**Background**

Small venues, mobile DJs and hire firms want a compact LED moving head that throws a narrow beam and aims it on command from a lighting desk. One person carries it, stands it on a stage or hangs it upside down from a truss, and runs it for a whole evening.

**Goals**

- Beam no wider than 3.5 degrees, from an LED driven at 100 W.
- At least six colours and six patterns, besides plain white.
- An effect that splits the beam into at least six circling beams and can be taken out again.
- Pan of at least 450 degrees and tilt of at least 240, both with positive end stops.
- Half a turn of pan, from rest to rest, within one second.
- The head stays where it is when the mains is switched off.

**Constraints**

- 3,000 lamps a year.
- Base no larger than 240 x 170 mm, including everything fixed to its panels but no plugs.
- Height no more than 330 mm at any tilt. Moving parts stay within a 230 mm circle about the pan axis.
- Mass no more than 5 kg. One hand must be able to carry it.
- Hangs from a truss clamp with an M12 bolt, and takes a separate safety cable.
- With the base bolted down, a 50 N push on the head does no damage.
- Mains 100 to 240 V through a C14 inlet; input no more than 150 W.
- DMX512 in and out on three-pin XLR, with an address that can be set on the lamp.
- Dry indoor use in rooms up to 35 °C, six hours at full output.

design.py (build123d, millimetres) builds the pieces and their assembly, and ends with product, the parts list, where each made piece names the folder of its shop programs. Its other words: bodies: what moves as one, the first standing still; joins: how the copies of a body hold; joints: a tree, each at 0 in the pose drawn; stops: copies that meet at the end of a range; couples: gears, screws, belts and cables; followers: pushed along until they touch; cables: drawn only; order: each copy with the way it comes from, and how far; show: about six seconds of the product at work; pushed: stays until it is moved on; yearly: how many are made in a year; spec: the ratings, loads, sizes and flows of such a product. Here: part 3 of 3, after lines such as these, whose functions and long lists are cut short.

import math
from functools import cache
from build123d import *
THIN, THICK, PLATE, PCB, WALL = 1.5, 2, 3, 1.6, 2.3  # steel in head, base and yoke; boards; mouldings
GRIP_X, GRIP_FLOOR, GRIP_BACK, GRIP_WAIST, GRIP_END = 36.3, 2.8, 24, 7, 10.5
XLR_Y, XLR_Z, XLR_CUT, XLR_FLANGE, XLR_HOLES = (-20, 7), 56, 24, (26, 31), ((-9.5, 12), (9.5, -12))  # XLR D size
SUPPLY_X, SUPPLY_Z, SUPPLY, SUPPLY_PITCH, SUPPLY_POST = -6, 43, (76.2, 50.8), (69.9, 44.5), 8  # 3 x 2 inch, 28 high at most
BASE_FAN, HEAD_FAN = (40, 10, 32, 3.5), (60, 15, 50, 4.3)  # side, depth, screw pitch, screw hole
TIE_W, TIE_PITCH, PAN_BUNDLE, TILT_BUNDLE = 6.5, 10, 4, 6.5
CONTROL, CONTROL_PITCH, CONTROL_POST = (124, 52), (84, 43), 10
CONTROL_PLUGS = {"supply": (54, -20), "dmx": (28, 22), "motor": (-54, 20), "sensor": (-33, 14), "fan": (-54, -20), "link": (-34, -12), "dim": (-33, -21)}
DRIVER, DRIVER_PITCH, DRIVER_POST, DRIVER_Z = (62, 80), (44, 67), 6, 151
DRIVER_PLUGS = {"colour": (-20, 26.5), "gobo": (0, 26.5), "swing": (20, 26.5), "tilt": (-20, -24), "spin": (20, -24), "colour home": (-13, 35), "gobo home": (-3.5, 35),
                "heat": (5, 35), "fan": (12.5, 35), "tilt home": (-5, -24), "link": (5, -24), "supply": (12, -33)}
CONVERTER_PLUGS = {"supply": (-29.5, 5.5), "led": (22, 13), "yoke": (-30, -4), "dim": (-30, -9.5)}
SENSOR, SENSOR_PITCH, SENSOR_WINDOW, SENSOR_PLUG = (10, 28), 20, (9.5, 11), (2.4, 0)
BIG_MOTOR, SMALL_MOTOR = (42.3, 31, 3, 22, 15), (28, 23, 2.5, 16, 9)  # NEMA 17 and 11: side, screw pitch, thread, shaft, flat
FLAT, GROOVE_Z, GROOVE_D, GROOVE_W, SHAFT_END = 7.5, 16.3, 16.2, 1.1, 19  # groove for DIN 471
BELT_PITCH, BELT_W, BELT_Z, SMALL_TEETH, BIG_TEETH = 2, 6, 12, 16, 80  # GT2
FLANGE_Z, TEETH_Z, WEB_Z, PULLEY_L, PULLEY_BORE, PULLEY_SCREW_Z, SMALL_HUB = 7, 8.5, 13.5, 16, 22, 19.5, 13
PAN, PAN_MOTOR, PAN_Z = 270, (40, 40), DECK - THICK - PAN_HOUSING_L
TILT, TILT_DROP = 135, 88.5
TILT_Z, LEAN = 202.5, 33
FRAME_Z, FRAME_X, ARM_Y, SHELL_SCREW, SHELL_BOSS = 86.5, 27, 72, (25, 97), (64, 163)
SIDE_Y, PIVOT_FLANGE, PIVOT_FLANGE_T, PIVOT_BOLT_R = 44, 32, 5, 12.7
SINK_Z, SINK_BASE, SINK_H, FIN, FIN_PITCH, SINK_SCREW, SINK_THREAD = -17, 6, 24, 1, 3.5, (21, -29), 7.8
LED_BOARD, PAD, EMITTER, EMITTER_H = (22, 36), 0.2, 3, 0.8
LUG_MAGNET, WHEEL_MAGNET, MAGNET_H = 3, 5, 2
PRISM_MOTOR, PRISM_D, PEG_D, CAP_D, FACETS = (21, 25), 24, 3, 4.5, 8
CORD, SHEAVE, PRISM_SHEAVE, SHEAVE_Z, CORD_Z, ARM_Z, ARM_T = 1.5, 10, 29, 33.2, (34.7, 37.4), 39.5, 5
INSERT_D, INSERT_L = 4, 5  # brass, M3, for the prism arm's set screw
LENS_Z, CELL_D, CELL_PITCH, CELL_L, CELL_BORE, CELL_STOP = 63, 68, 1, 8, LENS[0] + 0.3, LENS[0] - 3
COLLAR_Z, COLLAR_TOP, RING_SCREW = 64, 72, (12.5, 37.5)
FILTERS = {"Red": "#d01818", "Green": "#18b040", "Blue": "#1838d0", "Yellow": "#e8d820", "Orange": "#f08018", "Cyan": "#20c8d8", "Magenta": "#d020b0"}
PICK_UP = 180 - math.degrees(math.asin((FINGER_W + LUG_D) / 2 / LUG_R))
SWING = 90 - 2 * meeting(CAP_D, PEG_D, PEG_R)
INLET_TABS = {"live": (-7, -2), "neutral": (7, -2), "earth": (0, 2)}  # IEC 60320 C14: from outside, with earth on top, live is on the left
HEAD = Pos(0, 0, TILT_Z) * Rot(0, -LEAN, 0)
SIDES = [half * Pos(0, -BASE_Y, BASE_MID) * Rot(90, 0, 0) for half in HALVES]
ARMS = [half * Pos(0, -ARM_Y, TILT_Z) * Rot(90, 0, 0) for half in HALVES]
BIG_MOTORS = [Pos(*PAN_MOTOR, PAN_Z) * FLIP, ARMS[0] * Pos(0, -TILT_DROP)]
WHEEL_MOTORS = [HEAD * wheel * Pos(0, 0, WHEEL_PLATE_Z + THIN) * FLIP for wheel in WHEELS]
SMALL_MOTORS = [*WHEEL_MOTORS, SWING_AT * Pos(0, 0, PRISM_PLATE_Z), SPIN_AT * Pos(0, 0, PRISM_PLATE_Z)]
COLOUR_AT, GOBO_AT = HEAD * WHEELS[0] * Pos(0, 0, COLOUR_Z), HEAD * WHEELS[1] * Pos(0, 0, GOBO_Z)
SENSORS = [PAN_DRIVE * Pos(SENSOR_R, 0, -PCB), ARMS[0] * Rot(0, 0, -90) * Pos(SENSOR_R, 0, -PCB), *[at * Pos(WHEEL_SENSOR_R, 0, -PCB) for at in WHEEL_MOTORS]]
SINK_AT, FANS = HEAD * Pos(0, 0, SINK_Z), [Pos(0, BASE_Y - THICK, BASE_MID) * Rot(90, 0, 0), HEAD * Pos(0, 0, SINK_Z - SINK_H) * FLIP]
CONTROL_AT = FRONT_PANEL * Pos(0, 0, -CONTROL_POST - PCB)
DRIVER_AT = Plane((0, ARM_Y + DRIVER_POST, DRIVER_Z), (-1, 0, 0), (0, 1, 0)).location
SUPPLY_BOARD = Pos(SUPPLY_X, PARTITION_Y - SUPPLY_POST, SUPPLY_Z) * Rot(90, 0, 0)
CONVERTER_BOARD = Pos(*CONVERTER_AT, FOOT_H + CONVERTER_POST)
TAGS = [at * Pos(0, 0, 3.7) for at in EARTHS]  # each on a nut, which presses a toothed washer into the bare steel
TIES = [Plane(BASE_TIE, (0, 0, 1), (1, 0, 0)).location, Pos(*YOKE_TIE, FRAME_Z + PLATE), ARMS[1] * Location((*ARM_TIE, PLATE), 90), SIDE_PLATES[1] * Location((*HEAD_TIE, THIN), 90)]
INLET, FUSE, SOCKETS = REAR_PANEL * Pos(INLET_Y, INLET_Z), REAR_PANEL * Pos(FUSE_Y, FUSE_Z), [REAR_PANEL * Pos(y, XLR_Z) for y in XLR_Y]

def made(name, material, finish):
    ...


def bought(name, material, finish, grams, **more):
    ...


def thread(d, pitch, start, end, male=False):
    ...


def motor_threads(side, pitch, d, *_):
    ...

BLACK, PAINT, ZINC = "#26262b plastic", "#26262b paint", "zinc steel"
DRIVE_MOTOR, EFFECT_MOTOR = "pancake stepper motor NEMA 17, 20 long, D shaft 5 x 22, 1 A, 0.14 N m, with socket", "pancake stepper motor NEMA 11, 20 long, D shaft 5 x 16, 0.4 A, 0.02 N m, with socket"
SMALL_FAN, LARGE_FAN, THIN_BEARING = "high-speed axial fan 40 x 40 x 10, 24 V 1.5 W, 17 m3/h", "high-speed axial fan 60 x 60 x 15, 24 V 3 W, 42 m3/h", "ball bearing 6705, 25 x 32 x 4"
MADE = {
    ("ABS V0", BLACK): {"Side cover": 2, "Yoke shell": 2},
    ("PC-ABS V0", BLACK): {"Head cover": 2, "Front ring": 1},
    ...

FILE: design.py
STANDARD = {  # machine screws and set screws that meet no lock nut carry a nylon locking patch, which these names leave out
    "ISO7045 M2x4": {"Wheel screw": 4},
    "ISO7045 M3x5": {"Sensor screw": 8, "Plate screw": 6},
    "ISO7045 M3x6": {"Supply screw": 4, "Partition screw": 2, "Converter screw": 4, "Control screw": 4, "Drive screw": 8, "Frame screw": 4, "Shell screw": 4, "Driver screw": 4, "Pivot screw": 6, "Sink screw": 4, "Ring screw": 4, "Cover screw": 8},
    "ISO7045 M3x8": {"Foot screw": 4, "Pulley screw": 6, "Socket screw": 4},
    "ISO7045 M3x12": {"LED screw": 2, "Weight screw": 2},
    "ISO4762 M6x8": {"Bracket screw": 4},
    "ISO4762 M3x40": {"Head fan screw": 4},
    "ISO7045 M4x8": {"Side screw": 4},
    "ISO7045 M4x10": {"Yoke screw": 4},
    "ISO10642 M3x6": {"Top screw": 4, "Hood screw": 4},
    "ISO10642 M3x8": {"Deck screw": 4, "Pan plate screw": 4, "Housing screw": 4},
    "ISO10642 M3x10": {"Inlet screw": 2},
    "ISO4762 M2.5x4": {"Motor screw": 16},
    "ISO4762 M3x4": {"Pan post": 2, "Tilt post": 2},
    "ISO4026 M3x4": {"Set screw": 6, "Spin screw": 1},
    "ISO4026 M3x6": {"Swing screw": 1},
    f"INSERT M3x{INSERT_L}": {"Swing insert": 1},
    "ISO4026 M4x8": {"Hub screw": 4},
    "TAPPING 2.9x9.5": {"Arm screw": 2},
    "ISO10511 M3": {"Fan nut": 4, "Inlet nut": 2},
    "ISO4032 M4": {"Earth nut": 4},
    "STUD M3x18": {"Fan stud": 4},
    "STUD M4x12": {"Earth stud": 2},
    "CLINCH M3": {"Foot nut": 4, "Hood nut": 4, "Top nut": 4, "Partition nut": 2, "Sensor nut": 4, "Plate nut": 6, "Ring nut": 4, "Cover nut": 4},
    "CLINCH M4": {"Side nut": 4},
    "CLINCH M6": {"Bracket nut": 4},
    f"STANDOFF M3x{SUPPLY_POST}": {"Supply standoff": 4},
    f"STANDOFF M3x{CONTROL_POST}": {"Control standoff": 4, "Converter standoff": 4},
    f"STANDOFF M3x{DRIVER_POST}": {"Driver standoff": 4},
    "BEARING 6803": {"Inner ring": 4, "Outer ring": 4},
    f"MAGNET {LUG_MAGNET}x{MAGNET_H}": {"Lug magnet": 2},
}
BLACKENED = ("Side screw", "Cover screw", "Ring screw", "Shell screw", "Arm screw", "Hood screw", "Socket screw", "Inlet screw", "Bracket screw")
PLATED = {**dict.fromkeys(BLACKENED, {"finish": "blackened steel"}), **dict.fromkeys(("Top screw", "Deck screw"), {"finish": ZINC}),
          "Motor screw": {"material": "stainless steel 304", "finish": "stainless steel"}}  # the wheels' magnets pass close by
UNITS = {
    "Foot": (4, bought("rubber foot 18.5 x 11, screw hole M3", "rubber", "black rubber", 3)),
    "Power supply": (1, bought("open frame power supply 100-240 V to 24 V, 6.25 A, 150 W", "circuit board", "ivory plastic", 160)),
    "Earth tag": (2, bought("earth ring tongue M4, crimped, for 1 mm2 wire", "copper, tinned", "tin", 0.6)),
    "Lock washer": (2, bought("spring lock washer M4, DIN 127 B, 4.1 x 7.6 x 0.9", "spring steel", ZINC, 0.2)),
    "Toothed washer": (2, bought("serrated lock washer M4, DIN 6798 A, 4.3 x 8 x 0.5", "spring steel", ZINC, 0.2)),
    "Inlet boot": (1, bought("insulating boot for a C14 inlet", "rubber", "black rubber", 4)),
    "Fuse boot": (1, bought("insulating boot for a 5 x 20 panel fuse holder", "rubber", "black rubber", 1.3)),
    "Base fan": (1, bought(SMALL_FAN, "pbt, glass-filled", "black plastic", 10)),
    "Base fan rotor": (1, bought(SMALL_FAN, "pbt, glass-filled", "black plastic", 7)),
    "Head fan": (1, bought(LARGE_FAN, "pbt, glass-filled", "black plastic", 24)),
    "Head fan rotor": (1, bought(LARGE_FAN, "pbt, glass-filled", "black plastic", 17)),
    "Mains inlet": (1, bought("IEC appliance inlet C14, 10 A, screwed, 4.8 mm tabs", "pa6", "black plastic", 12)),
    "Fuse holder": (1, bought("panel fuse holder with fuse 5 x 20, T 3.15 A 250 V", "bakelite", "black plastic", 7, threads=[thread(12, 1, (0, 0, 0), (0, 0, -10), True)])),
    "Menu key": (4, bought("tactile push switch 6 x 6 x 12, surface-mount, 50 mA", "pa6", "black plastic", 0.4)),
    "Fuse nut": (1, bought("panel nut M12 x 1", "pa6", "black plastic", 0.5, threads=[thread(12, 1, (0, 0, 0), (0, 0, 3))])),
    "DMX in": (1, bought("XLR panel connector, 3 pins, male", "pa6", "black plastic", 10)),
    "DMX out": (1, bought("XLR panel socket, 3 pins, female", "pa6", "black plastic", 12)),
    "Socket frame": (2, bought("M3 fixing frame for D-size panel connectors", "mild steel", ZINC, 8, threads=[thread(3, 0.5, (x, y, 0), (x, y, -PLATE)) for x, y in XLR_HOLES])),
    **{f"{place} tie": (1, bought("cable tie 2.5 x 100, nylon, 80 N", "pa66", "white plastic", 0.3, flexible=True)) for place in ("Base", "Yoke", "Arm", "Head")},
    **{name: (count, bought("slotted spring pin ISO 8752 2 x 10, heavy duty, 2.82 kN", "spring steel", "oiled spring steel", 0.15, flexible=True)) for name, count in (("Frame pin", 2), ("Housing pin", 4))},
    "Circlip": (2, bought("shaft circlip DIN 471 17 x 1, groove 16.2 x 1.1", "spring steel", "blackened steel", 0.8, flexible=True)),
    "Drive motor": (2, bought(DRIVE_MOTOR, "laminated steel", "dark grey paint", 126, threads=motor_threads(*BIG_MOTOR))),
    "Drive shaft": (2, bought(DRIVE_MOTOR, "stainless steel 303", "ground steel", 4)),
    "Effect motor": (4, bought(EFFECT_MOTOR, "laminated steel", "dark grey paint", 55, threads=motor_threads(*SMALL_MOTOR))),
    "Effect shaft": (4, bought(EFFECT_MOTOR, "stainless steel 303", "ground steel", 3)),
    "Small pulley": (2, bought("GT2 motor pulley 13 x 15, 16 teeth, bore 5, for two set screws", "aluminium 6061", "aluminium", 3.3,
                               threads=[thread(3, 0.5, (2.5 * x, 2.5 * y, PULLEY_SCREW_Z), (SMALL_HUB / 2 * x, SMALL_HUB / 2 * y, PULLEY_SCREW_Z)) for x, y in ((1, 0), (0, 1))])),
    "Pan belt": (1, bought("timing belt round-tooth 2 mm, 6 wide, endless, 216 long, 108 teeth", "rubber", "black rubber", 1.7, flexible=True)),
    "Tilt belt": (1, bought("timing belt round-tooth 2 mm, 6 wide, endless, 278 long, 139 teeth", "rubber", "black rubber", 2.1, flexible=True)),
    "Spin belt": (1, bought("round drive belt 1.5 mm, endless, 102 long", "silicone", "black rubber", 0.2, flexible=True)),
    "Prism belt": (1, bought("round drive belt 1.5 mm, endless, 114 long", "silicone", "black rubber", 0.3, flexible=True)),
    "Prism inner ring": (1, bought(THIN_BEARING, "bearing steel", "ground steel", 3)),
    "Prism outer ring": (1, bought(THIN_BEARING, "bearing steel", "ground steel", 4)),
    "LED": (1, bought("white LED module 100 W, 14 V 7.1 A, emitter 3 x 3, junction to 150 C, on a copper board with thermistor", "copper", "white paint", 12)),
    "Thermal pad": (1, bought("graphite thermal pad 22 x 36 x 0.2", "graphite", "dark grey paint", 0.3)),
    "Condenser": (2, bought("aspheric condenser lens 10 mm, f 8.5 mm, pressed glass", "glass", "clear glass", 0.6)),
    "Wheel magnet": (2, bought("neodymium disc magnet 5 x 2, grade N35SH, to 150 C", "neodymium", "nickel", 0.3)),
    "Prism": (1, bought("eight-facet prism 24 mm", "glass", "clear glass", 3.5)),
    "Front lens": (1, bought("aspheric lens 64 mm, f 70 mm, acrylic", "acrylic", "clear", 41)),
    **{f"{name} filter": (1, bought(f"dichroic filter 10 x 1, {name.lower()}", "glass", f"{colour} glass", 0.2)) for name, colour in FILTERS.items()},
}
THREADED = {"Lens cell": {"threads": [thread(CELL_D, CELL_PITCH, (0, 0, 0), (0, 0, CELL_L), True)]}, "Front ring": {"threads": [thread(CELL_D, CELL_PITCH, (0, 0, COLLAR_Z), (0, 0, COLLAR_TOP))]}}
PIECES = {
    **{name: (count, made(name, *stuff) | THREADED.get(name, {})) for stuff, kinds in MADE.items() for name, count in kinds.items()},
    **{name: (count, {"bought": size, **PLATED.get(name, {})}) for size, kinds in STANDARD.items() for name, count in kinds.items()},
    **UNITS,
}
FILTER_NAMES = ", ".join(f"{name} filter" for name in FILTERS)


def copies(names):
    """ "Foot" is every foot, "Foot-2" the second, "Foot-1-3" the first three."""
    found = []
    for name, *numbers in (item.split("-") for item in names.split(", ")):
        first, last = (int(numbers[0]), int(numbers[-1])) if numbers else (1, PIECES[name][0])
        found += [f"{name}-{k}" for k in range(first, last + 1)]
    return found


def point(place, *xyz):
    return [round(v, 3) for v in (place * Pos(*xyz)).position] if xyz else point(place, 0, 0, 0)


def way(place, *xyz):
    return [round(v, 5) for v in (Rot(*place.orientation) * Pos(*(xyz or (0, 0, 1)))).position]


def put(names, side=(0, 0, 1), travel=30):
    return {"put": [names] if names[0] == "@" else copies(names), "from": side, "travel": travel}


def group(name, steps, side, travel):
    return [{"group": name, "steps": steps}, put("@" + name, side, travel)]


def looped(name):
    return {"put": copies(name), "in_place": "wound"}


def tied(name):
    return {"put": copies(name), "in_place": "tied"}


def joined(names, to, how):
    return [[name, to, how] for name in copies(names)]


def hinge(name, on, moves, place, **more):
    return {"name": name, "type": "hinge", "on": on, "moves": moves, "at": point(place), "axis": way(place), **more}


def held(motor, k):  # a stepper holds by its current, not by friction, and lets go when the mains is off
    return {"holds_by": [f"{motor} shaft-{k}", f"{motor} motor-{k}"]}


DOWN, LEFT, RIGHT, NEAR, FAR = (0, 0, -1), (-1, 0, 0), (1, 0, 0), (0, -1, 0), (0, 1, 0)
FRONT, BACK, TOP, BOTTOM = way(HEAD), way(HEAD, 0, 0, -1), way(HEAD, 1, 0, 0), way(HEAD, -1, 0, 0)
RATIO, TILT_RANGE = BIG_TEETH / SMALL_TEETH, [LEAN - TILT, LEAN + TILT]
TILT_AXIS = Location((0, -ARM_Y, TILT_Z), (-90, 0, 0))


def earthed(k, side):
    return [put(name, side) for name in (f"Toothed washer-{k}", f"Earth nut-{2 * k - 1}", f"Earth tag-{k}", f"Lock washer-{k}", f"Earth nut-{2 * k}")]


def pivot(name, k, side):
    """The bearing is pressed on while the pivot still stands loose on its flange."""
    return group(name.lower(), [put(name), *group(f"tilt bearing {k}", [put(f"Tilt housing-{k}"), put(f"Inner ring-{k + 2}, Outer ring-{k + 2}", side)], side, 30)], side, 30)


CHASSIS_STEPS = [
    put("Chassis"), put("Side nut-1-2", FAR), put("Side nut-3-4", NEAR), put("Bracket nut, Foot nut"), put("Hood nut-1-2", LEFT), put("Hood nut-3-4", RIGHT), put("Top nut, Partition nut, Converter standoff, Earth stud-1", DOWN),
    put("Fan stud", FAR), put("Foot", DOWN), put("Foot screw", DOWN), put("Hanging bracket, Safety eye", DOWN), put("Bracket screw", DOWN), *earthed(1, (0, 0, 1)), put("Base fan, Base fan rotor", NEAR), put("Fan nut", NEAR),
    {"group": "supply", "steps": [put("Partition"), put("Supply standoff", FAR), put("Power supply", NEAR), put("Supply screw", NEAR)]}, {"put": ["@supply"], "path": [[0, 0, 5], [0, 22, 0], [0, 0, 60]]}, put("Partition screw"),
    put("Converter board", (0, -0.3, 1), 60), put("Converter screw")]
# The harness is threaded through the pan shaft and tied while the deck lies open; its upper end hangs out until the yoke is on
DECK_STEPS = [
    put("Hood"), put("Control standoff", LEFT), put("Earth stud-2", RIGHT), put("Display window", LEFT), *group("menu", [put("Control board"), put("Menu key", LEFT)], RIGHT, 30), put("Control screw", RIGHT),
    put("Mains inlet", RIGHT), put("Fuse holder", RIGHT), put("DMX in, DMX out", RIGHT), put("Socket frame", LEFT), put("Inlet screw, Socket screw", RIGHT), put("Fuse nut, Inlet nut", LEFT),
    *earthed(2, LEFT), put("Inlet boot, Fuse boot", LEFT),
    # A tubular anvil backs the upper inner ring while the shaft is pressed in; the shaft's flange lies on the anvil while the lower one is pressed on
    *group("pan bearing", [put("Pan housing"), put("Inner ring-1, Outer ring-1", DOWN)], DOWN, 70), put("Deck screw"), put("Pan shaft", travel=50),
    put("Bearing spacer, Inner spacer", DOWN, 70), put("Inner ring-2, Outer ring-2", DOWN, 70),
    *group("pan drive", [put("Pan plate"), put("Drive motor-1, Drive shaft-1"), put("Drive screw-1-4, Pan post", DOWN), put("Sensor board-1"), put("Sensor screw-1-2"),
                         put("Small pulley-1", DOWN), put("Set screw-1", RIGHT), put("Set screw-2", NEAR)], DOWN, 70),
    put("Pan plate screw", DOWN), put("Stop ring", DOWN), put("Pulley hub-1", DOWN), put("Hub screw-1", RIGHT, 15), put("Hub screw-2", NEAR, 15),
    *group("pan pulley", [put("Large pulley-1"), put("Lug magnet-1")], DOWN, 30), put("Circlip-1", DOWN), put("Pulley screw-1-3", DOWN), looped("Pan belt"), tied("Base tie")]
WHEEL_STEPS = [
    put("Wheel plate"), put("Plate nut-1-2", FAR, 10), put("Plate nut-3-4", NEAR, 10), put("Sensor nut", BACK), put("Effect motor-1, Effect shaft-1", FRONT), put("Effect motor-2, Effect shaft-2", FRONT), put("Motor screw-1-8", BACK),
    put("Sensor board-3-4", FRONT), put("Sensor screw-5-8", FRONT),
    *group("gobos", [put("Gobo wheel"), put("Wheel magnet-2", BACK), put("Wheel hub-2", BACK), put("Wheel screw-3-4", FRONT)], BACK, 30), put("Set screw-6", way(GOBO_AT, 1, 0, 0)),
    *group("colours", [put("Colour wheel"), put("Wheel magnet-1", FRONT), put(FILTER_NAMES, BACK), put("Wheel hub-1", BACK), put("Wheel screw-1-2", FRONT)], BACK, 30), put("Set screw-5", way(COLOUR_AT, 1, 0, 0))]
PRISM_STEPS = [
    put("Prism plate"), put("Plate nut-5-6", NEAR, 10), put("Effect motor-3, Effect shaft-3", BACK), put("Effect motor-4, Effect shaft-4", BACK), put("Motor screw-9-16", FRONT),
    put("Prism idler, Spin pulley", FRONT), put("Spin screw", TOP, 10), looped("Spin belt"),
    *group("prism", [put("Prism arm"), put("Swing insert", TOP, 10), put("Prism inner ring, Prism outer ring", BACK), put("Prism holder", BACK), put("Prism", BACK)], FRONT, 30), put("Swing screw", TOP, 10), looped("Prism belt")]
DRIVE_SIDE_STEPS = [put("Side plate-1"), put("Cover nut-1", BOTTOM, 10), put("Cover nut-4", TOP, 10), put("Ring nut-1-2", BACK, 10), *pivot("Drive pivot", 1, NEAR), put("Pivot screw-1-3", FAR)]
CABLE_SIDE_STEPS = [
    put("Side plate-2"), put("Cover nut-2", BOTTOM, 10), put("Cover nut-3", TOP, 10), put("Ring nut-3-4", BACK, 10), *pivot("Cable pivot", 2, FAR), put("Pivot screw-4-6", NEAR),
    *group("prism drive", PRISM_STEPS, NEAR, 40), put("Plate screw-5-6", FAR), *group("wheels", WHEEL_STEPS, BACK, 70), put("Plate screw-3-4", FAR)]
HEAD_STEPS = [
    put("Heat sink"), put("Thermal pad", FRONT), put("LED", FRONT), *group("condenser", [put("Condenser holder"), put("Condenser-1", BACK), put("Condenser-2", FRONT)], FRONT, 30), put("LED screw", FRONT),
    put("Head fan, Head fan rotor", BACK), put("Head fan screw", BACK, 45), put("Balance weight", BACK), put("Weight screw", BACK),
    *group("cable side", CABLE_SIDE_STEPS, FAR, 100), put("Sink screw-3-4", FAR), *group("drive side", DRIVE_SIDE_STEPS, NEAR, 30), put("Sink screw-1-2, Plate screw-1-2", NEAR),
    put("Front ring", FRONT), put("Ring screw", FRONT), *group("lens", [put("Lens cell"), put("Front lens", BACK)], FRONT, 30)]
# The LED's lead comes up from the base in one piece: the head stays open until it hangs in the yoke and this lead is through the cable pivot
COVER_STEPS = [
    tied("Head tie"), put("Head cover-1", TOP, 70), put("Cover screw-1-4", TOP), put("Head cover-2", BOTTOM, 70), put("Cover screw-5-8", BOTTOM)]
YOKE_STEPS = [
    put("Board arm"), put("Driver standoff", NEAR), put("Yoke frame", NEAR), put("Frame pin", FAR), put("Frame screw", FAR), put("Driver board", FAR), put("Driver screw", FAR), put("Drive motor-2, Drive shaft-2", FAR), put("Drive screw-5-8", NEAR),
    put("Small pulley-2", NEAR), put("Set screw-3", RIGHT), put("Set screw-4"), put("Sensor board-2", FAR), put("Sensor screw-3-4", FAR)]


def on(body, place, *points):
    return [(body, Vector(point(place, *p)), None) for p in points]


def straight(run):
    return [(body, at, run[-1][1] - run[0][1]) for body, at, _ in run]


def backward(run):
    return [(body, at, to and -to) for body, at, to in run[::-1]]


def cable(d, colour, *runs):
    """Through its stations; outside a straight run, each is passed in the direction from the one before to the one after."""
    stations = [station for run in runs for station in run]
    ways = [(to or stations[min(k + 1, len(stations) - 1)][1] - stations[max(k - 1, 0)][1]).normalized() for k, (*_, to) in enumerate(stations)]
    return {"d": d, "finish": f"{colour} plastic", "through": [[body, [round(v, 2) for v in at], [round(v, 3) for v in to]] for (body, at, _), to in zip(stations, ways)]}


def loom(colours, *runs):
    """Wires of 1 mm, bundled."""
    bundle = [Vector(v) * 0.45 for v in ((1, 1, 1), (-1, -1, 1), (1, -1, -1), (-1, 1, -1))]
    return [cable(1, colour, [(body, at + shift, to) for run in runs for body, at, to in run]) for colour, shift in zip(colours, bundle)]


def in_base(*points):
    return on("base", Location(), *points)


def in_yoke(*points):
    return on("yoke", Location(), *points)


def inlet_tab(name):
    return on("base", INLET * Pos(INLET_TABS[name]), (0, 0, -24), (0, 0, -31))


def supply_terminal(end, y):
    return on("base", SUPPLY_BOARD * Pos(end * (SUPPLY[0] / 2 - 4), y, PCB), (0, 0, 8), (0, 0, 14))


def control_plug(name, pin=0):
    return on("base", CONTROL_AT * Pos(CONTROL_PLUGS[name]), (pin, 0, -11), (pin, 0, -4))


def driver_plug(name, pin=0):
    return on("yoke", DRIVER_AT * Pos(DRIVER_PLUGS[name]), (pin, 0, PCB + 4), (pin, 0, 12.5))


def converter_plug(name, pin=(0, 0), high=8):
    return on("base", CONVERTER_BOARD * Pos(*CONVERTER_PLUGS[name], PCB), (*pin, 4), (*pin, high + 2))


def sensor_lead(body, k):
    return on(body, SENSORS[k] * Pos(SENSOR_PLUG), (0, 0, -7), (0, 0, -3.5))


def round_arm(side, z):
    """From the driver board round its edge, to the yoke's floor."""
    return in_yoke((side * 25, ARM_Y + 16.5, z), (side * 33.3, ARM_Y + 7, z), (side * 32.5, ARM_Y - 8, z - 2), (side * 16, 46, 97))


def through_tie(body, k, u, v, way=1):
    return straight(on(body, TIES[k], (u, 3 * way, v), (u, -3 * way, v)))


def down_shaft(u, v, x, y):
    """Through the hollow pan shaft, from the yoke's tie to the base's; u and v are the wire's place in the ties."""
    shaft_run = straight(in_yoke((x, y, FRAME_Z + 4)) + in_base((x, y, PAN_Z - SHAFT_END - 1)))
    return through_tie("yoke", 1, u, v) + in_yoke((x, y + 7, 96)) + shaft_run + in_base((x - 9, y - 6, 24), (v - 33, -10, 26 + u)) + through_tie("base", 0, u, v)

def into_head(x, z, *points):
    """Through the hollow pivot, from the arm's tie to the head's; x and z are the wire's place in the pivot."""
    u, v = 0.6 * x, 0.6 * z
    arm = on("yoke", ARMS[1], (21, u - 17, 18 + v), (30.5 - v, u - 6, 11)) + through_tie("yoke", 2, u, TILT_BUNDLE / 2 + v, -1) + on("yoke", ARMS[1], (7, u, 10 + v))
    pivot_run = straight(on("yoke", HEAD, (x, ARM_Y + PLATE + 1, z)) + on("head", HEAD, (x, SIDE_Y - 1.5, z)))
    return arm + pivot_run + on("head", HEAD, (8, 36.5 - v, u - 2)) + through_tie("head", 3, u, TILT_BUNDLE / 2 + v) + on("head", HEAD, (30 + v, 33, u - 4), *points)


POLES, COILS, SIGNAL = ((1, "red"), (-1, "black")), ("black", "green", "red", "blue"), ("red", "yellow", "black")
WHEEL_SIDES = ((0, "colour", 1), (1, "gobo", -1))
# Every lead plugs in at its motor, board or terminal. Those between hood and chassis are long enough to lift the hood off,
# and the harness wears a braided sleeve from tie to tie through each hollow shaft; slack and sleeves are left out
CABLES = [
    cable(2.4, "brown", inlet_tab("live"), in_base((31, -21, 28), (32, -28, 40), (36, -36, 48)), on("base", FUSE, (0, 1, -33), (0, 0, -28))),
    cable(2.4, "brown", on("base", FUSE, (0, -4.5, -28), (0, -2.5, -33)), in_base((36, -53, 50), (46, -60, 58), (38, -67, 54)), supply_terminal(1, 5)[::-1]),
    cable(2.4, "blue", inlet_tab("neutral"), in_base((31, -8, 20), (37, -26, 20), (38, -48, 24), (46, -60, 30), (38, -67, 36)), supply_terminal(1, -5)[::-1]),
    *[cable(2.4, "green", inlet_tab("earth"), in_base(*bends), on("base", at, (22, 0, 2.1), (16.5, 0, 2.1))) for at, bends in zip(TAGS, ([(31, 2, 26), (22, 10, 20)], [(35, -14, 31), (44, -26, 33)]))],
    *[cable(1.4, colour, supply_terminal(-1, 1.5 * pole - 7), in_base((-45, -61 + pole, 30)), control_plug("supply", pole)) for pole, colour in POLES],
    *[cable(2.2, colour, supply_terminal(-1, 5 + 2 * pole), in_base((-46, -58, 48 + 2 * pole), (-49, -38, 46 + 2 * pole), (-46, 0, 44 + 2 * pole), (-41, 34, 46 + pole)), converter_plug("supply", (0, 4 * pole), 16.5)[::-1]) for pole, colour in POLES],
    *loom(("white", "black"), control_plug("dim")[::-1], in_base((-44, 32, 32)), converter_plug("dim")[::-1]),
    *[cable(1.4, colour, driver_plug("supply", -pole), round_arm(-1, 112 - pole), down_shaft(2.3, 2 - pole, 2.5, -pole), in_base((-37 - pole, 20, 33), (-37 - pole, 32, 37)), converter_plug("yoke", (-pole, 0))[::-1]) for pole, colour in POLES],
    *loom(SIGNAL, driver_plug("link"), round_arm(-1, 118), down_shaft(-2.2, 1.2, -2.5, 0), in_base((-40, 16, 27)), control_plug("link")),
    *loom(SIGNAL, on("base", SOCKETS[0], (4, 0, -23), (5, 0, -28)), on("base", SOCKETS[1], (-5, 0, -28), (-4, 0, -23))),
    *loom(SIGNAL, on("base", SOCKETS[0], (-4, 0, -23), (-5, 0, -29)), in_base((0, -27, 63)), control_plug("dmx")),
    *loom(COILS, on("base", BIG_MOTORS[0], (-BIG_MOTOR[0] / 2, 0, -17), (-30, 0, -16)), control_plug("motor")),
    *loom(SIGNAL, sensor_lead("base", 0)[::-1], in_base((18, 18, 60), (0, 27, 60)), control_plug("sensor")),
    *[cable(1.2, colour, on("base", FANS[0], (-BASE_FAN[0] / 2, pole - 10, 5), (-27, pole - 11, 6)), control_plug("fan", pole)) for pole, colour in POLES],
    *loom(COILS, driver_plug("tilt"), round_arm(1, 120), in_yoke((19, 0, 96), (22, -42, 98)), on("yoke", BIG_MOTORS[1], (27, -3, -17), (BIG_MOTOR[0] / 2, 0, -17))),
    *loom(SIGNAL, driver_plug("tilt home"), round_arm(1, 114), in_yoke((22, 0, 98), (25, -42, 99), (31, -62, 112), (31, -73, 150), (31.5, -73, 168), (29, -66, 176), (14, -66, 175)), sensor_lead("yoke", 1)),
    *[cable(2.2, colour, converter_plug("led", (0, 2 * pole), 16.5), in_base((4, 50 + 2 * pole, 44), (-26, 36 + 2 * pole, 41), (-35 + pole, 14, 30)), backward(round_arm(-1, 106 + 1.2 * pole) + down_shaft(0, 2 + pole, 0, 2.2 * pole)),
            in_yoke((1.2 * pole - 21, ARM_Y + 20, 140)), into_head(1.8 * pole, 0, (4 * pole + 8, 25, -9), (4 * pole, 17, -12), (4 * pole, 16, SINK_Z + PAD + PCB))) for pole, colour in POLES],
    *loom(("white", "white"), driver_plug("heat"), into_head(0, -3.5, (17, 25, -10), (9, 17, -12), (9, 16, SINK_Z + PAD + PCB))),
    *[cable(1.2, colour, driver_plug("fan", -pole), into_head(0.7 * pole, 3.5, (41, 25 + pole, -14), (43, 22 + pole, -38), (38.5, 20 + pole, -50.5), (HEAD_FAN[0] / 2, 20 + pole, -50.5))) for pole, colour in POLES],
    *loom(COILS, driver_plug("swing"), into_head(2.5, 2.5, (9, 29, 1), (2, 28, 9), (PRISM_MOTOR[0] - SMALL_MOTOR[0] / 2, 27, 14))),
    *loom(COILS, driver_plug("spin"), in_yoke((-14, ARM_Y + 20.5, 150)), into_head(-2.5, 2.5, (8, 31, 0), (-2, 29, 9), (SMALL_MOTOR[0] / 2 - PRISM_MOTOR[0], 27, 14))),
    *[wire for k, name, side in WHEEL_SIDES for wire in loom(
        COILS, driver_plug(name), into_head(3.5 * side, 0, (5 + 27 * side, 27, -4), (40 * side, 19, 7), (38 * side, 6, 19)), on("head", WHEEL_MOTORS[k], (0, -18 * side, -16), (0, -side * SMALL_MOTOR[0] / 2, -16)))],
    *[wire for k, name, side in WHEEL_SIDES for wire in loom(
        SIGNAL, driver_plug(f"{name} home"), into_head(2.5 * side, -2.5, (5 + 29 * side, 28, -7), (45 * side, 17, 7), (47 * side, -8, 18)), sensor_lead("head", 2 + k))]]

product = {
    "name": "LED beam moving head, 100 W",
    "yearly": 3000,
    "pieces": {name: piece for name, (_, piece) in PIECES.items()},
    "bodies": {name: copies(names) for name, names in {
        "base": "Chassis",
        "pan rotor": "Drive shaft-1, Small pulley-1, Set screw-1-2",
        "ring": "Stop ring",
        "yoke": "Pan shaft, Inner spacer, Inner ring-1-2, Pulley hub-1, Hub screw-1-2, Large pulley-1, Pulley screw-1-3, Lug magnet-1, Circlip-1, Yoke frame, Board arm, Frame screw, Frame pin, Yoke screw, Yoke shell, Shell screw, Arm screw, Tilt housing, Housing screw, Housing pin, Outer ring-3-4, Tilt post, "
                "Drive motor-2, Drive screw-5-8, Tilt belt, Sensor board-2, Sensor screw-3-4, Driver board, Driver standoff, Driver screw, Yoke tie, Arm tie",
        "tilt rotor": "Drive shaft-2, Small pulley-2, Set screw-3-4",
        "head": "Heat sink, Side plate, Sink screw, Plate screw, Plate nut, Drive pivot, Cable pivot, Pivot screw, Inner ring-3-4, Pulley hub-2, Hub screw-3-4, Large pulley-2, Pulley screw-4-6, Lug magnet-2, Circlip-2, "
                "Head fan, Head fan screw, Balance weight, Weight screw, Thermal pad, LED, Condenser, Condenser holder, LED screw, Wheel plate, Prism plate, Effect motor, Motor screw, Sensor board-3-4, Sensor screw-5-8, Sensor nut, Spin belt, "
                "Front lens, Lens cell, Front ring, Ring screw, Ring nut, Head cover, Cover screw, Cover nut, Head tie",
        "colours": "Effect shaft-1, Wheel hub-1, Set screw-5, Colour wheel, Wheel screw-1-2, Wheel magnet-1, " + FILTER_NAMES,
        "gobos": "Effect shaft-2, Wheel hub-2, Set screw-6, Gobo wheel, Wheel screw-3-4, Wheel magnet-2",
        "arm": "Effect shaft-3, Prism arm, Swing insert, Swing screw, Prism outer ring, Prism belt",
        "spin rotor": "Effect shaft-4, Spin pulley, Spin screw",
        "idler": "Prism idler",
        "prism": "Prism holder, Prism inner ring, Prism",
        "base blades": "Base fan rotor",
        "head blades": "Head fan rotor"}.items()},
    "joins": [
        # Nuts, studs and standoffs are self-clinching: the sheet flows into a groove in their shanks, which are drawn plain
        *joined("Side nut, Bracket nut, Foot nut, Hood nut, Top nut, Partition nut, Fan stud, Converter standoff, Earth stud-1", "Chassis-1", "press"), *joined("Control standoff, Earth stud-2", "Hood-1", "press"),
        *joined("Supply standoff", "Partition-1", "press"), *joined("Driver standoff", "Board arm-1", "press"), *joined("Plate nut-1-4, Sensor nut", "Wheel plate-1", "press"), *joined("Plate nut-5-6", "Prism plate-1", "press"),
        *joined("Ring nut-1-2, Cover nut-1, Cover nut-4", "Side plate-1", "press"), *joined("Ring nut-3-4, Cover nut-2-3", "Side plate-2", "press"),
        *joined("Inlet boot", "Mains inlet-1", "press"), *joined("Fuse boot", "Fuse holder-1", "press"),
        # Each spring pin grips in both of its pieces; the brass insert is set with heat
        *joined("Frame pin, Housing pin-1-2", "Yoke frame-1", "press"), *joined("Frame pin, Housing pin-3-4", "Board arm-1", "press"),
        *joined("Housing pin-1-2", "Tilt housing-1", "press"), *joined("Housing pin-3-4", "Tilt housing-2", "press"), *joined("Swing insert", "Prism arm-1", "press"),
        # Bearing seats, each against a shoulder
        *joined("Inner ring-1-2", "Pan shaft-1", "press"), *joined("Inner ring-3", "Drive pivot-1", "press"), *joined("Inner ring-4", "Cable pivot-1", "press"),
        # Lenses, filters and wheel magnets are bedded in silicone; the rest is bonded with acrylic
        *joined("Front lens", "Lens cell-1", "glue"), *joined("Lens cell", "Front ring-1", "glue"), *joined("Condenser", "Condenser holder-1", "glue"), *joined("Prism, Prism inner ring", "Prism holder-1", "glue"), *joined("Wheel magnet-1, " + FILTER_NAMES, "Colour wheel-1", "glue"), *joined("Wheel magnet-2", "Gobo wheel-1", "glue"),
        *joined("Prism outer ring", "Prism arm-1", "glue"), *joined("Display window", "Hood-1", "glue"),
        *joined("Lug magnet-1", "Large pulley-1", "glue"), *joined("Lug magnet-2", "Large pulley-2", "glue"), *joined("Menu key", "Control board-1", "solder"),
        *joined("Circlip-1", "Pan shaft-1", "snap"), *joined("Circlip-2", "Drive pivot-1", "snap"),
        *joined("Base tie", "Pan plate-1", "tie"), *joined("Yoke tie", "Yoke frame-1", "tie"), *joined("Arm tie", "Board arm-1", "tie"), *joined("Head tie", "Side plate-2", "tie")],
    "joints": [
        hinge("pan", "base", "yoke", Pos(0, 0, PAN_Z), range=[-PAN, PAN]),
        hinge("pan motor", "base", "pan rotor", Pos(*PAN_MOTOR, PAN_Z), range=[-PAN * RATIO, PAN * RATIO], **held("Drive", 1)),
        hinge("stop ring", "base", "ring", Pos(0, 0, PAN_Z), range=[PICK_UP - PAN, PAN - PICK_UP]),
        hinge("tilt", "yoke", "head", TILT_AXIS, range=TILT_RANGE),
        hinge("tilt motor", "yoke", "tilt rotor", Pos(0, 0, -TILT_DROP) * TILT_AXIS, range=[RATIO * end for end in TILT_RANGE], **held("Drive", 2)),
        hinge("colour", "head", "colours", COLOUR_AT, **held("Effect", 1)),
        hinge("gobo", "head", "gobos", GOBO_AT, **held("Effect", 2)),
        hinge("swing", "head", "arm", SMALL_MOTORS[2], range=[0, SWING], **held("Effect", 3)),
        hinge("spin motor", "head", "spin rotor", SMALL_MOTORS[3], **held("Effect", 4)),
        hinge("idler", "arm", "idler", SMALL_MOTORS[2]),
        hinge("prism", "arm", "prism", HEAD * Pos(0, 0, ARM_Z)),
        hinge("base fan", "base", "base blades", FANS[0]),
        hinge("head fan", "head", "head blades", FANS[1])],
    "couples": [
        {"follows": "pan", "drive": "pan motor", "between": ["Large pulley-1", "Small pulley-1"], "belt": "Pan belt-1"},
        {"follows": "tilt", "drive": "tilt motor", "between": ["Large pulley-2", "Small pulley-2"], "belt": "Tilt belt-1"},
        {"follows": "idler", "drive": "spin motor", "between": ["Prism idler-1", "Spin pulley-1"], "belt": "Spin belt-1"},
        {"follows": "prism", "drive": "idler", "between": ["Prism holder-1", "Prism idler-1"], "belt": "Prism belt-1"}],
    "followers": [{"joint": "stop ring", "between": ["Stop ring-1", "Large pulley-1"], "pushed": True}],
    "stops": [
        {"joint": "tilt", "at": TILT_RANGE[0], "between": ["Large pulley-2", "Tilt post-1"]},
        {"joint": "tilt", "at": TILT_RANGE[1], "between": ["Large pulley-2", "Tilt post-2"]},
        {"joint": "pan", "at": PAN, "between": ["Stop ring-1", "Pan post-2"]},
        {"joint": "pan", "at": -PAN, "between": ["Stop ring-1", "Pan post-1"]},
        {"joint": "swing", "at": 0, "between": ["Prism arm-1", "Motor screw-10"]},
        {"joint": "swing", "at": SWING, "between": ["Prism arm-1", "Motor screw-11"]}],
    "cables": CABLES,
    "order": [
        *CHASSIS_STEPS, *group("deck", DECK_STEPS, (0, 0, 1), 70), put("Top screw"), put("Hood screw-1-2", RIGHT), put("Hood screw-3-4", LEFT),
        put("Side cover-1", NEAR), put("Side screw-1-2", NEAR, 40), put("Side cover-2", FAR), put("Side screw-3-4", FAR, 40),
        *group("yoke frame", YOKE_STEPS, (0, 0, 1), 30), put("Yoke screw"), tied("Yoke tie"), *group("head", HEAD_STEPS, (0, 0, 1), 110),
        put("Housing pin-1-2", NEAR), put("Housing pin-3-4", FAR), put("Housing screw-1-2, Tilt post", NEAR), put("Housing screw-3-4", FAR), *COVER_STEPS, tied("Arm tie"),
        put("Pulley hub-2", NEAR), put("Hub screw-3", TOP, 15), put("Hub screw-4", FRONT, 15),
        *group("tilt pulley", [put("Large pulley-2"), put("Lug magnet-2", FAR)], NEAR, 30), put("Circlip-2", NEAR), put("Pulley screw-4-6", NEAR), looped("Tilt belt"),
        put("Yoke shell-1", RIGHT, 90), put("Yoke shell-2", LEFT, 90), put("Shell screw-1-2, Arm screw-1", RIGHT, 50), put("Shell screw-3-4, Arm screw-2", LEFT, 50)],
    "show": [
        {"light": True, "seconds": 0.4},
        {"move": {"pan motor": 60 * RATIO, "tilt motor": -40 * RATIO, "colour": 45, "head fan": 720, "base fan": 720}, "seconds": 1.3},
        {"move": {"pan motor": 130 * RATIO, "tilt motor": 0, "colour": 135, "gobo": 90, "spin motor": 720, "head fan": 1440, "base fan": 1440}, "seconds": 1.2},
        {"move": {"pan motor": -70 * RATIO, "tilt motor": 110 * RATIO, "colour": 225, "swing": SWING, "head fan": 2160, "base fan": 2160}, "seconds": 1.9},
        {"move": {"pan motor": 0, "tilt motor": 0, "colour": 360, "gobo": 0, "swing": 0, "head fan": 2880, "base fan": 2880}, "seconds": 1.4}],
    "spec": {"size": [None, 210, 296], "grams": 4400, "volts": 120, "watts": 146, "ip": 20,
             "loads": [{"on": "Side cover-1", "newtons": 50, "way": [0, 0, 1], "at": point(SIDES[0], 0, 0, GRIP_BACK + 2)}],
             # A running stepper gives half of its holding torque
             "work": [{"drive": "pan motor", "by": "motor", "out": "pan", "travel": 2 * PAN, "newtons": 200, "rated": 70},
                      {"drive": "tilt motor", "by": "motor", "out": "tilt", "travel": 2 * TILT, "newtons": 200, "rated": 70}]},
}
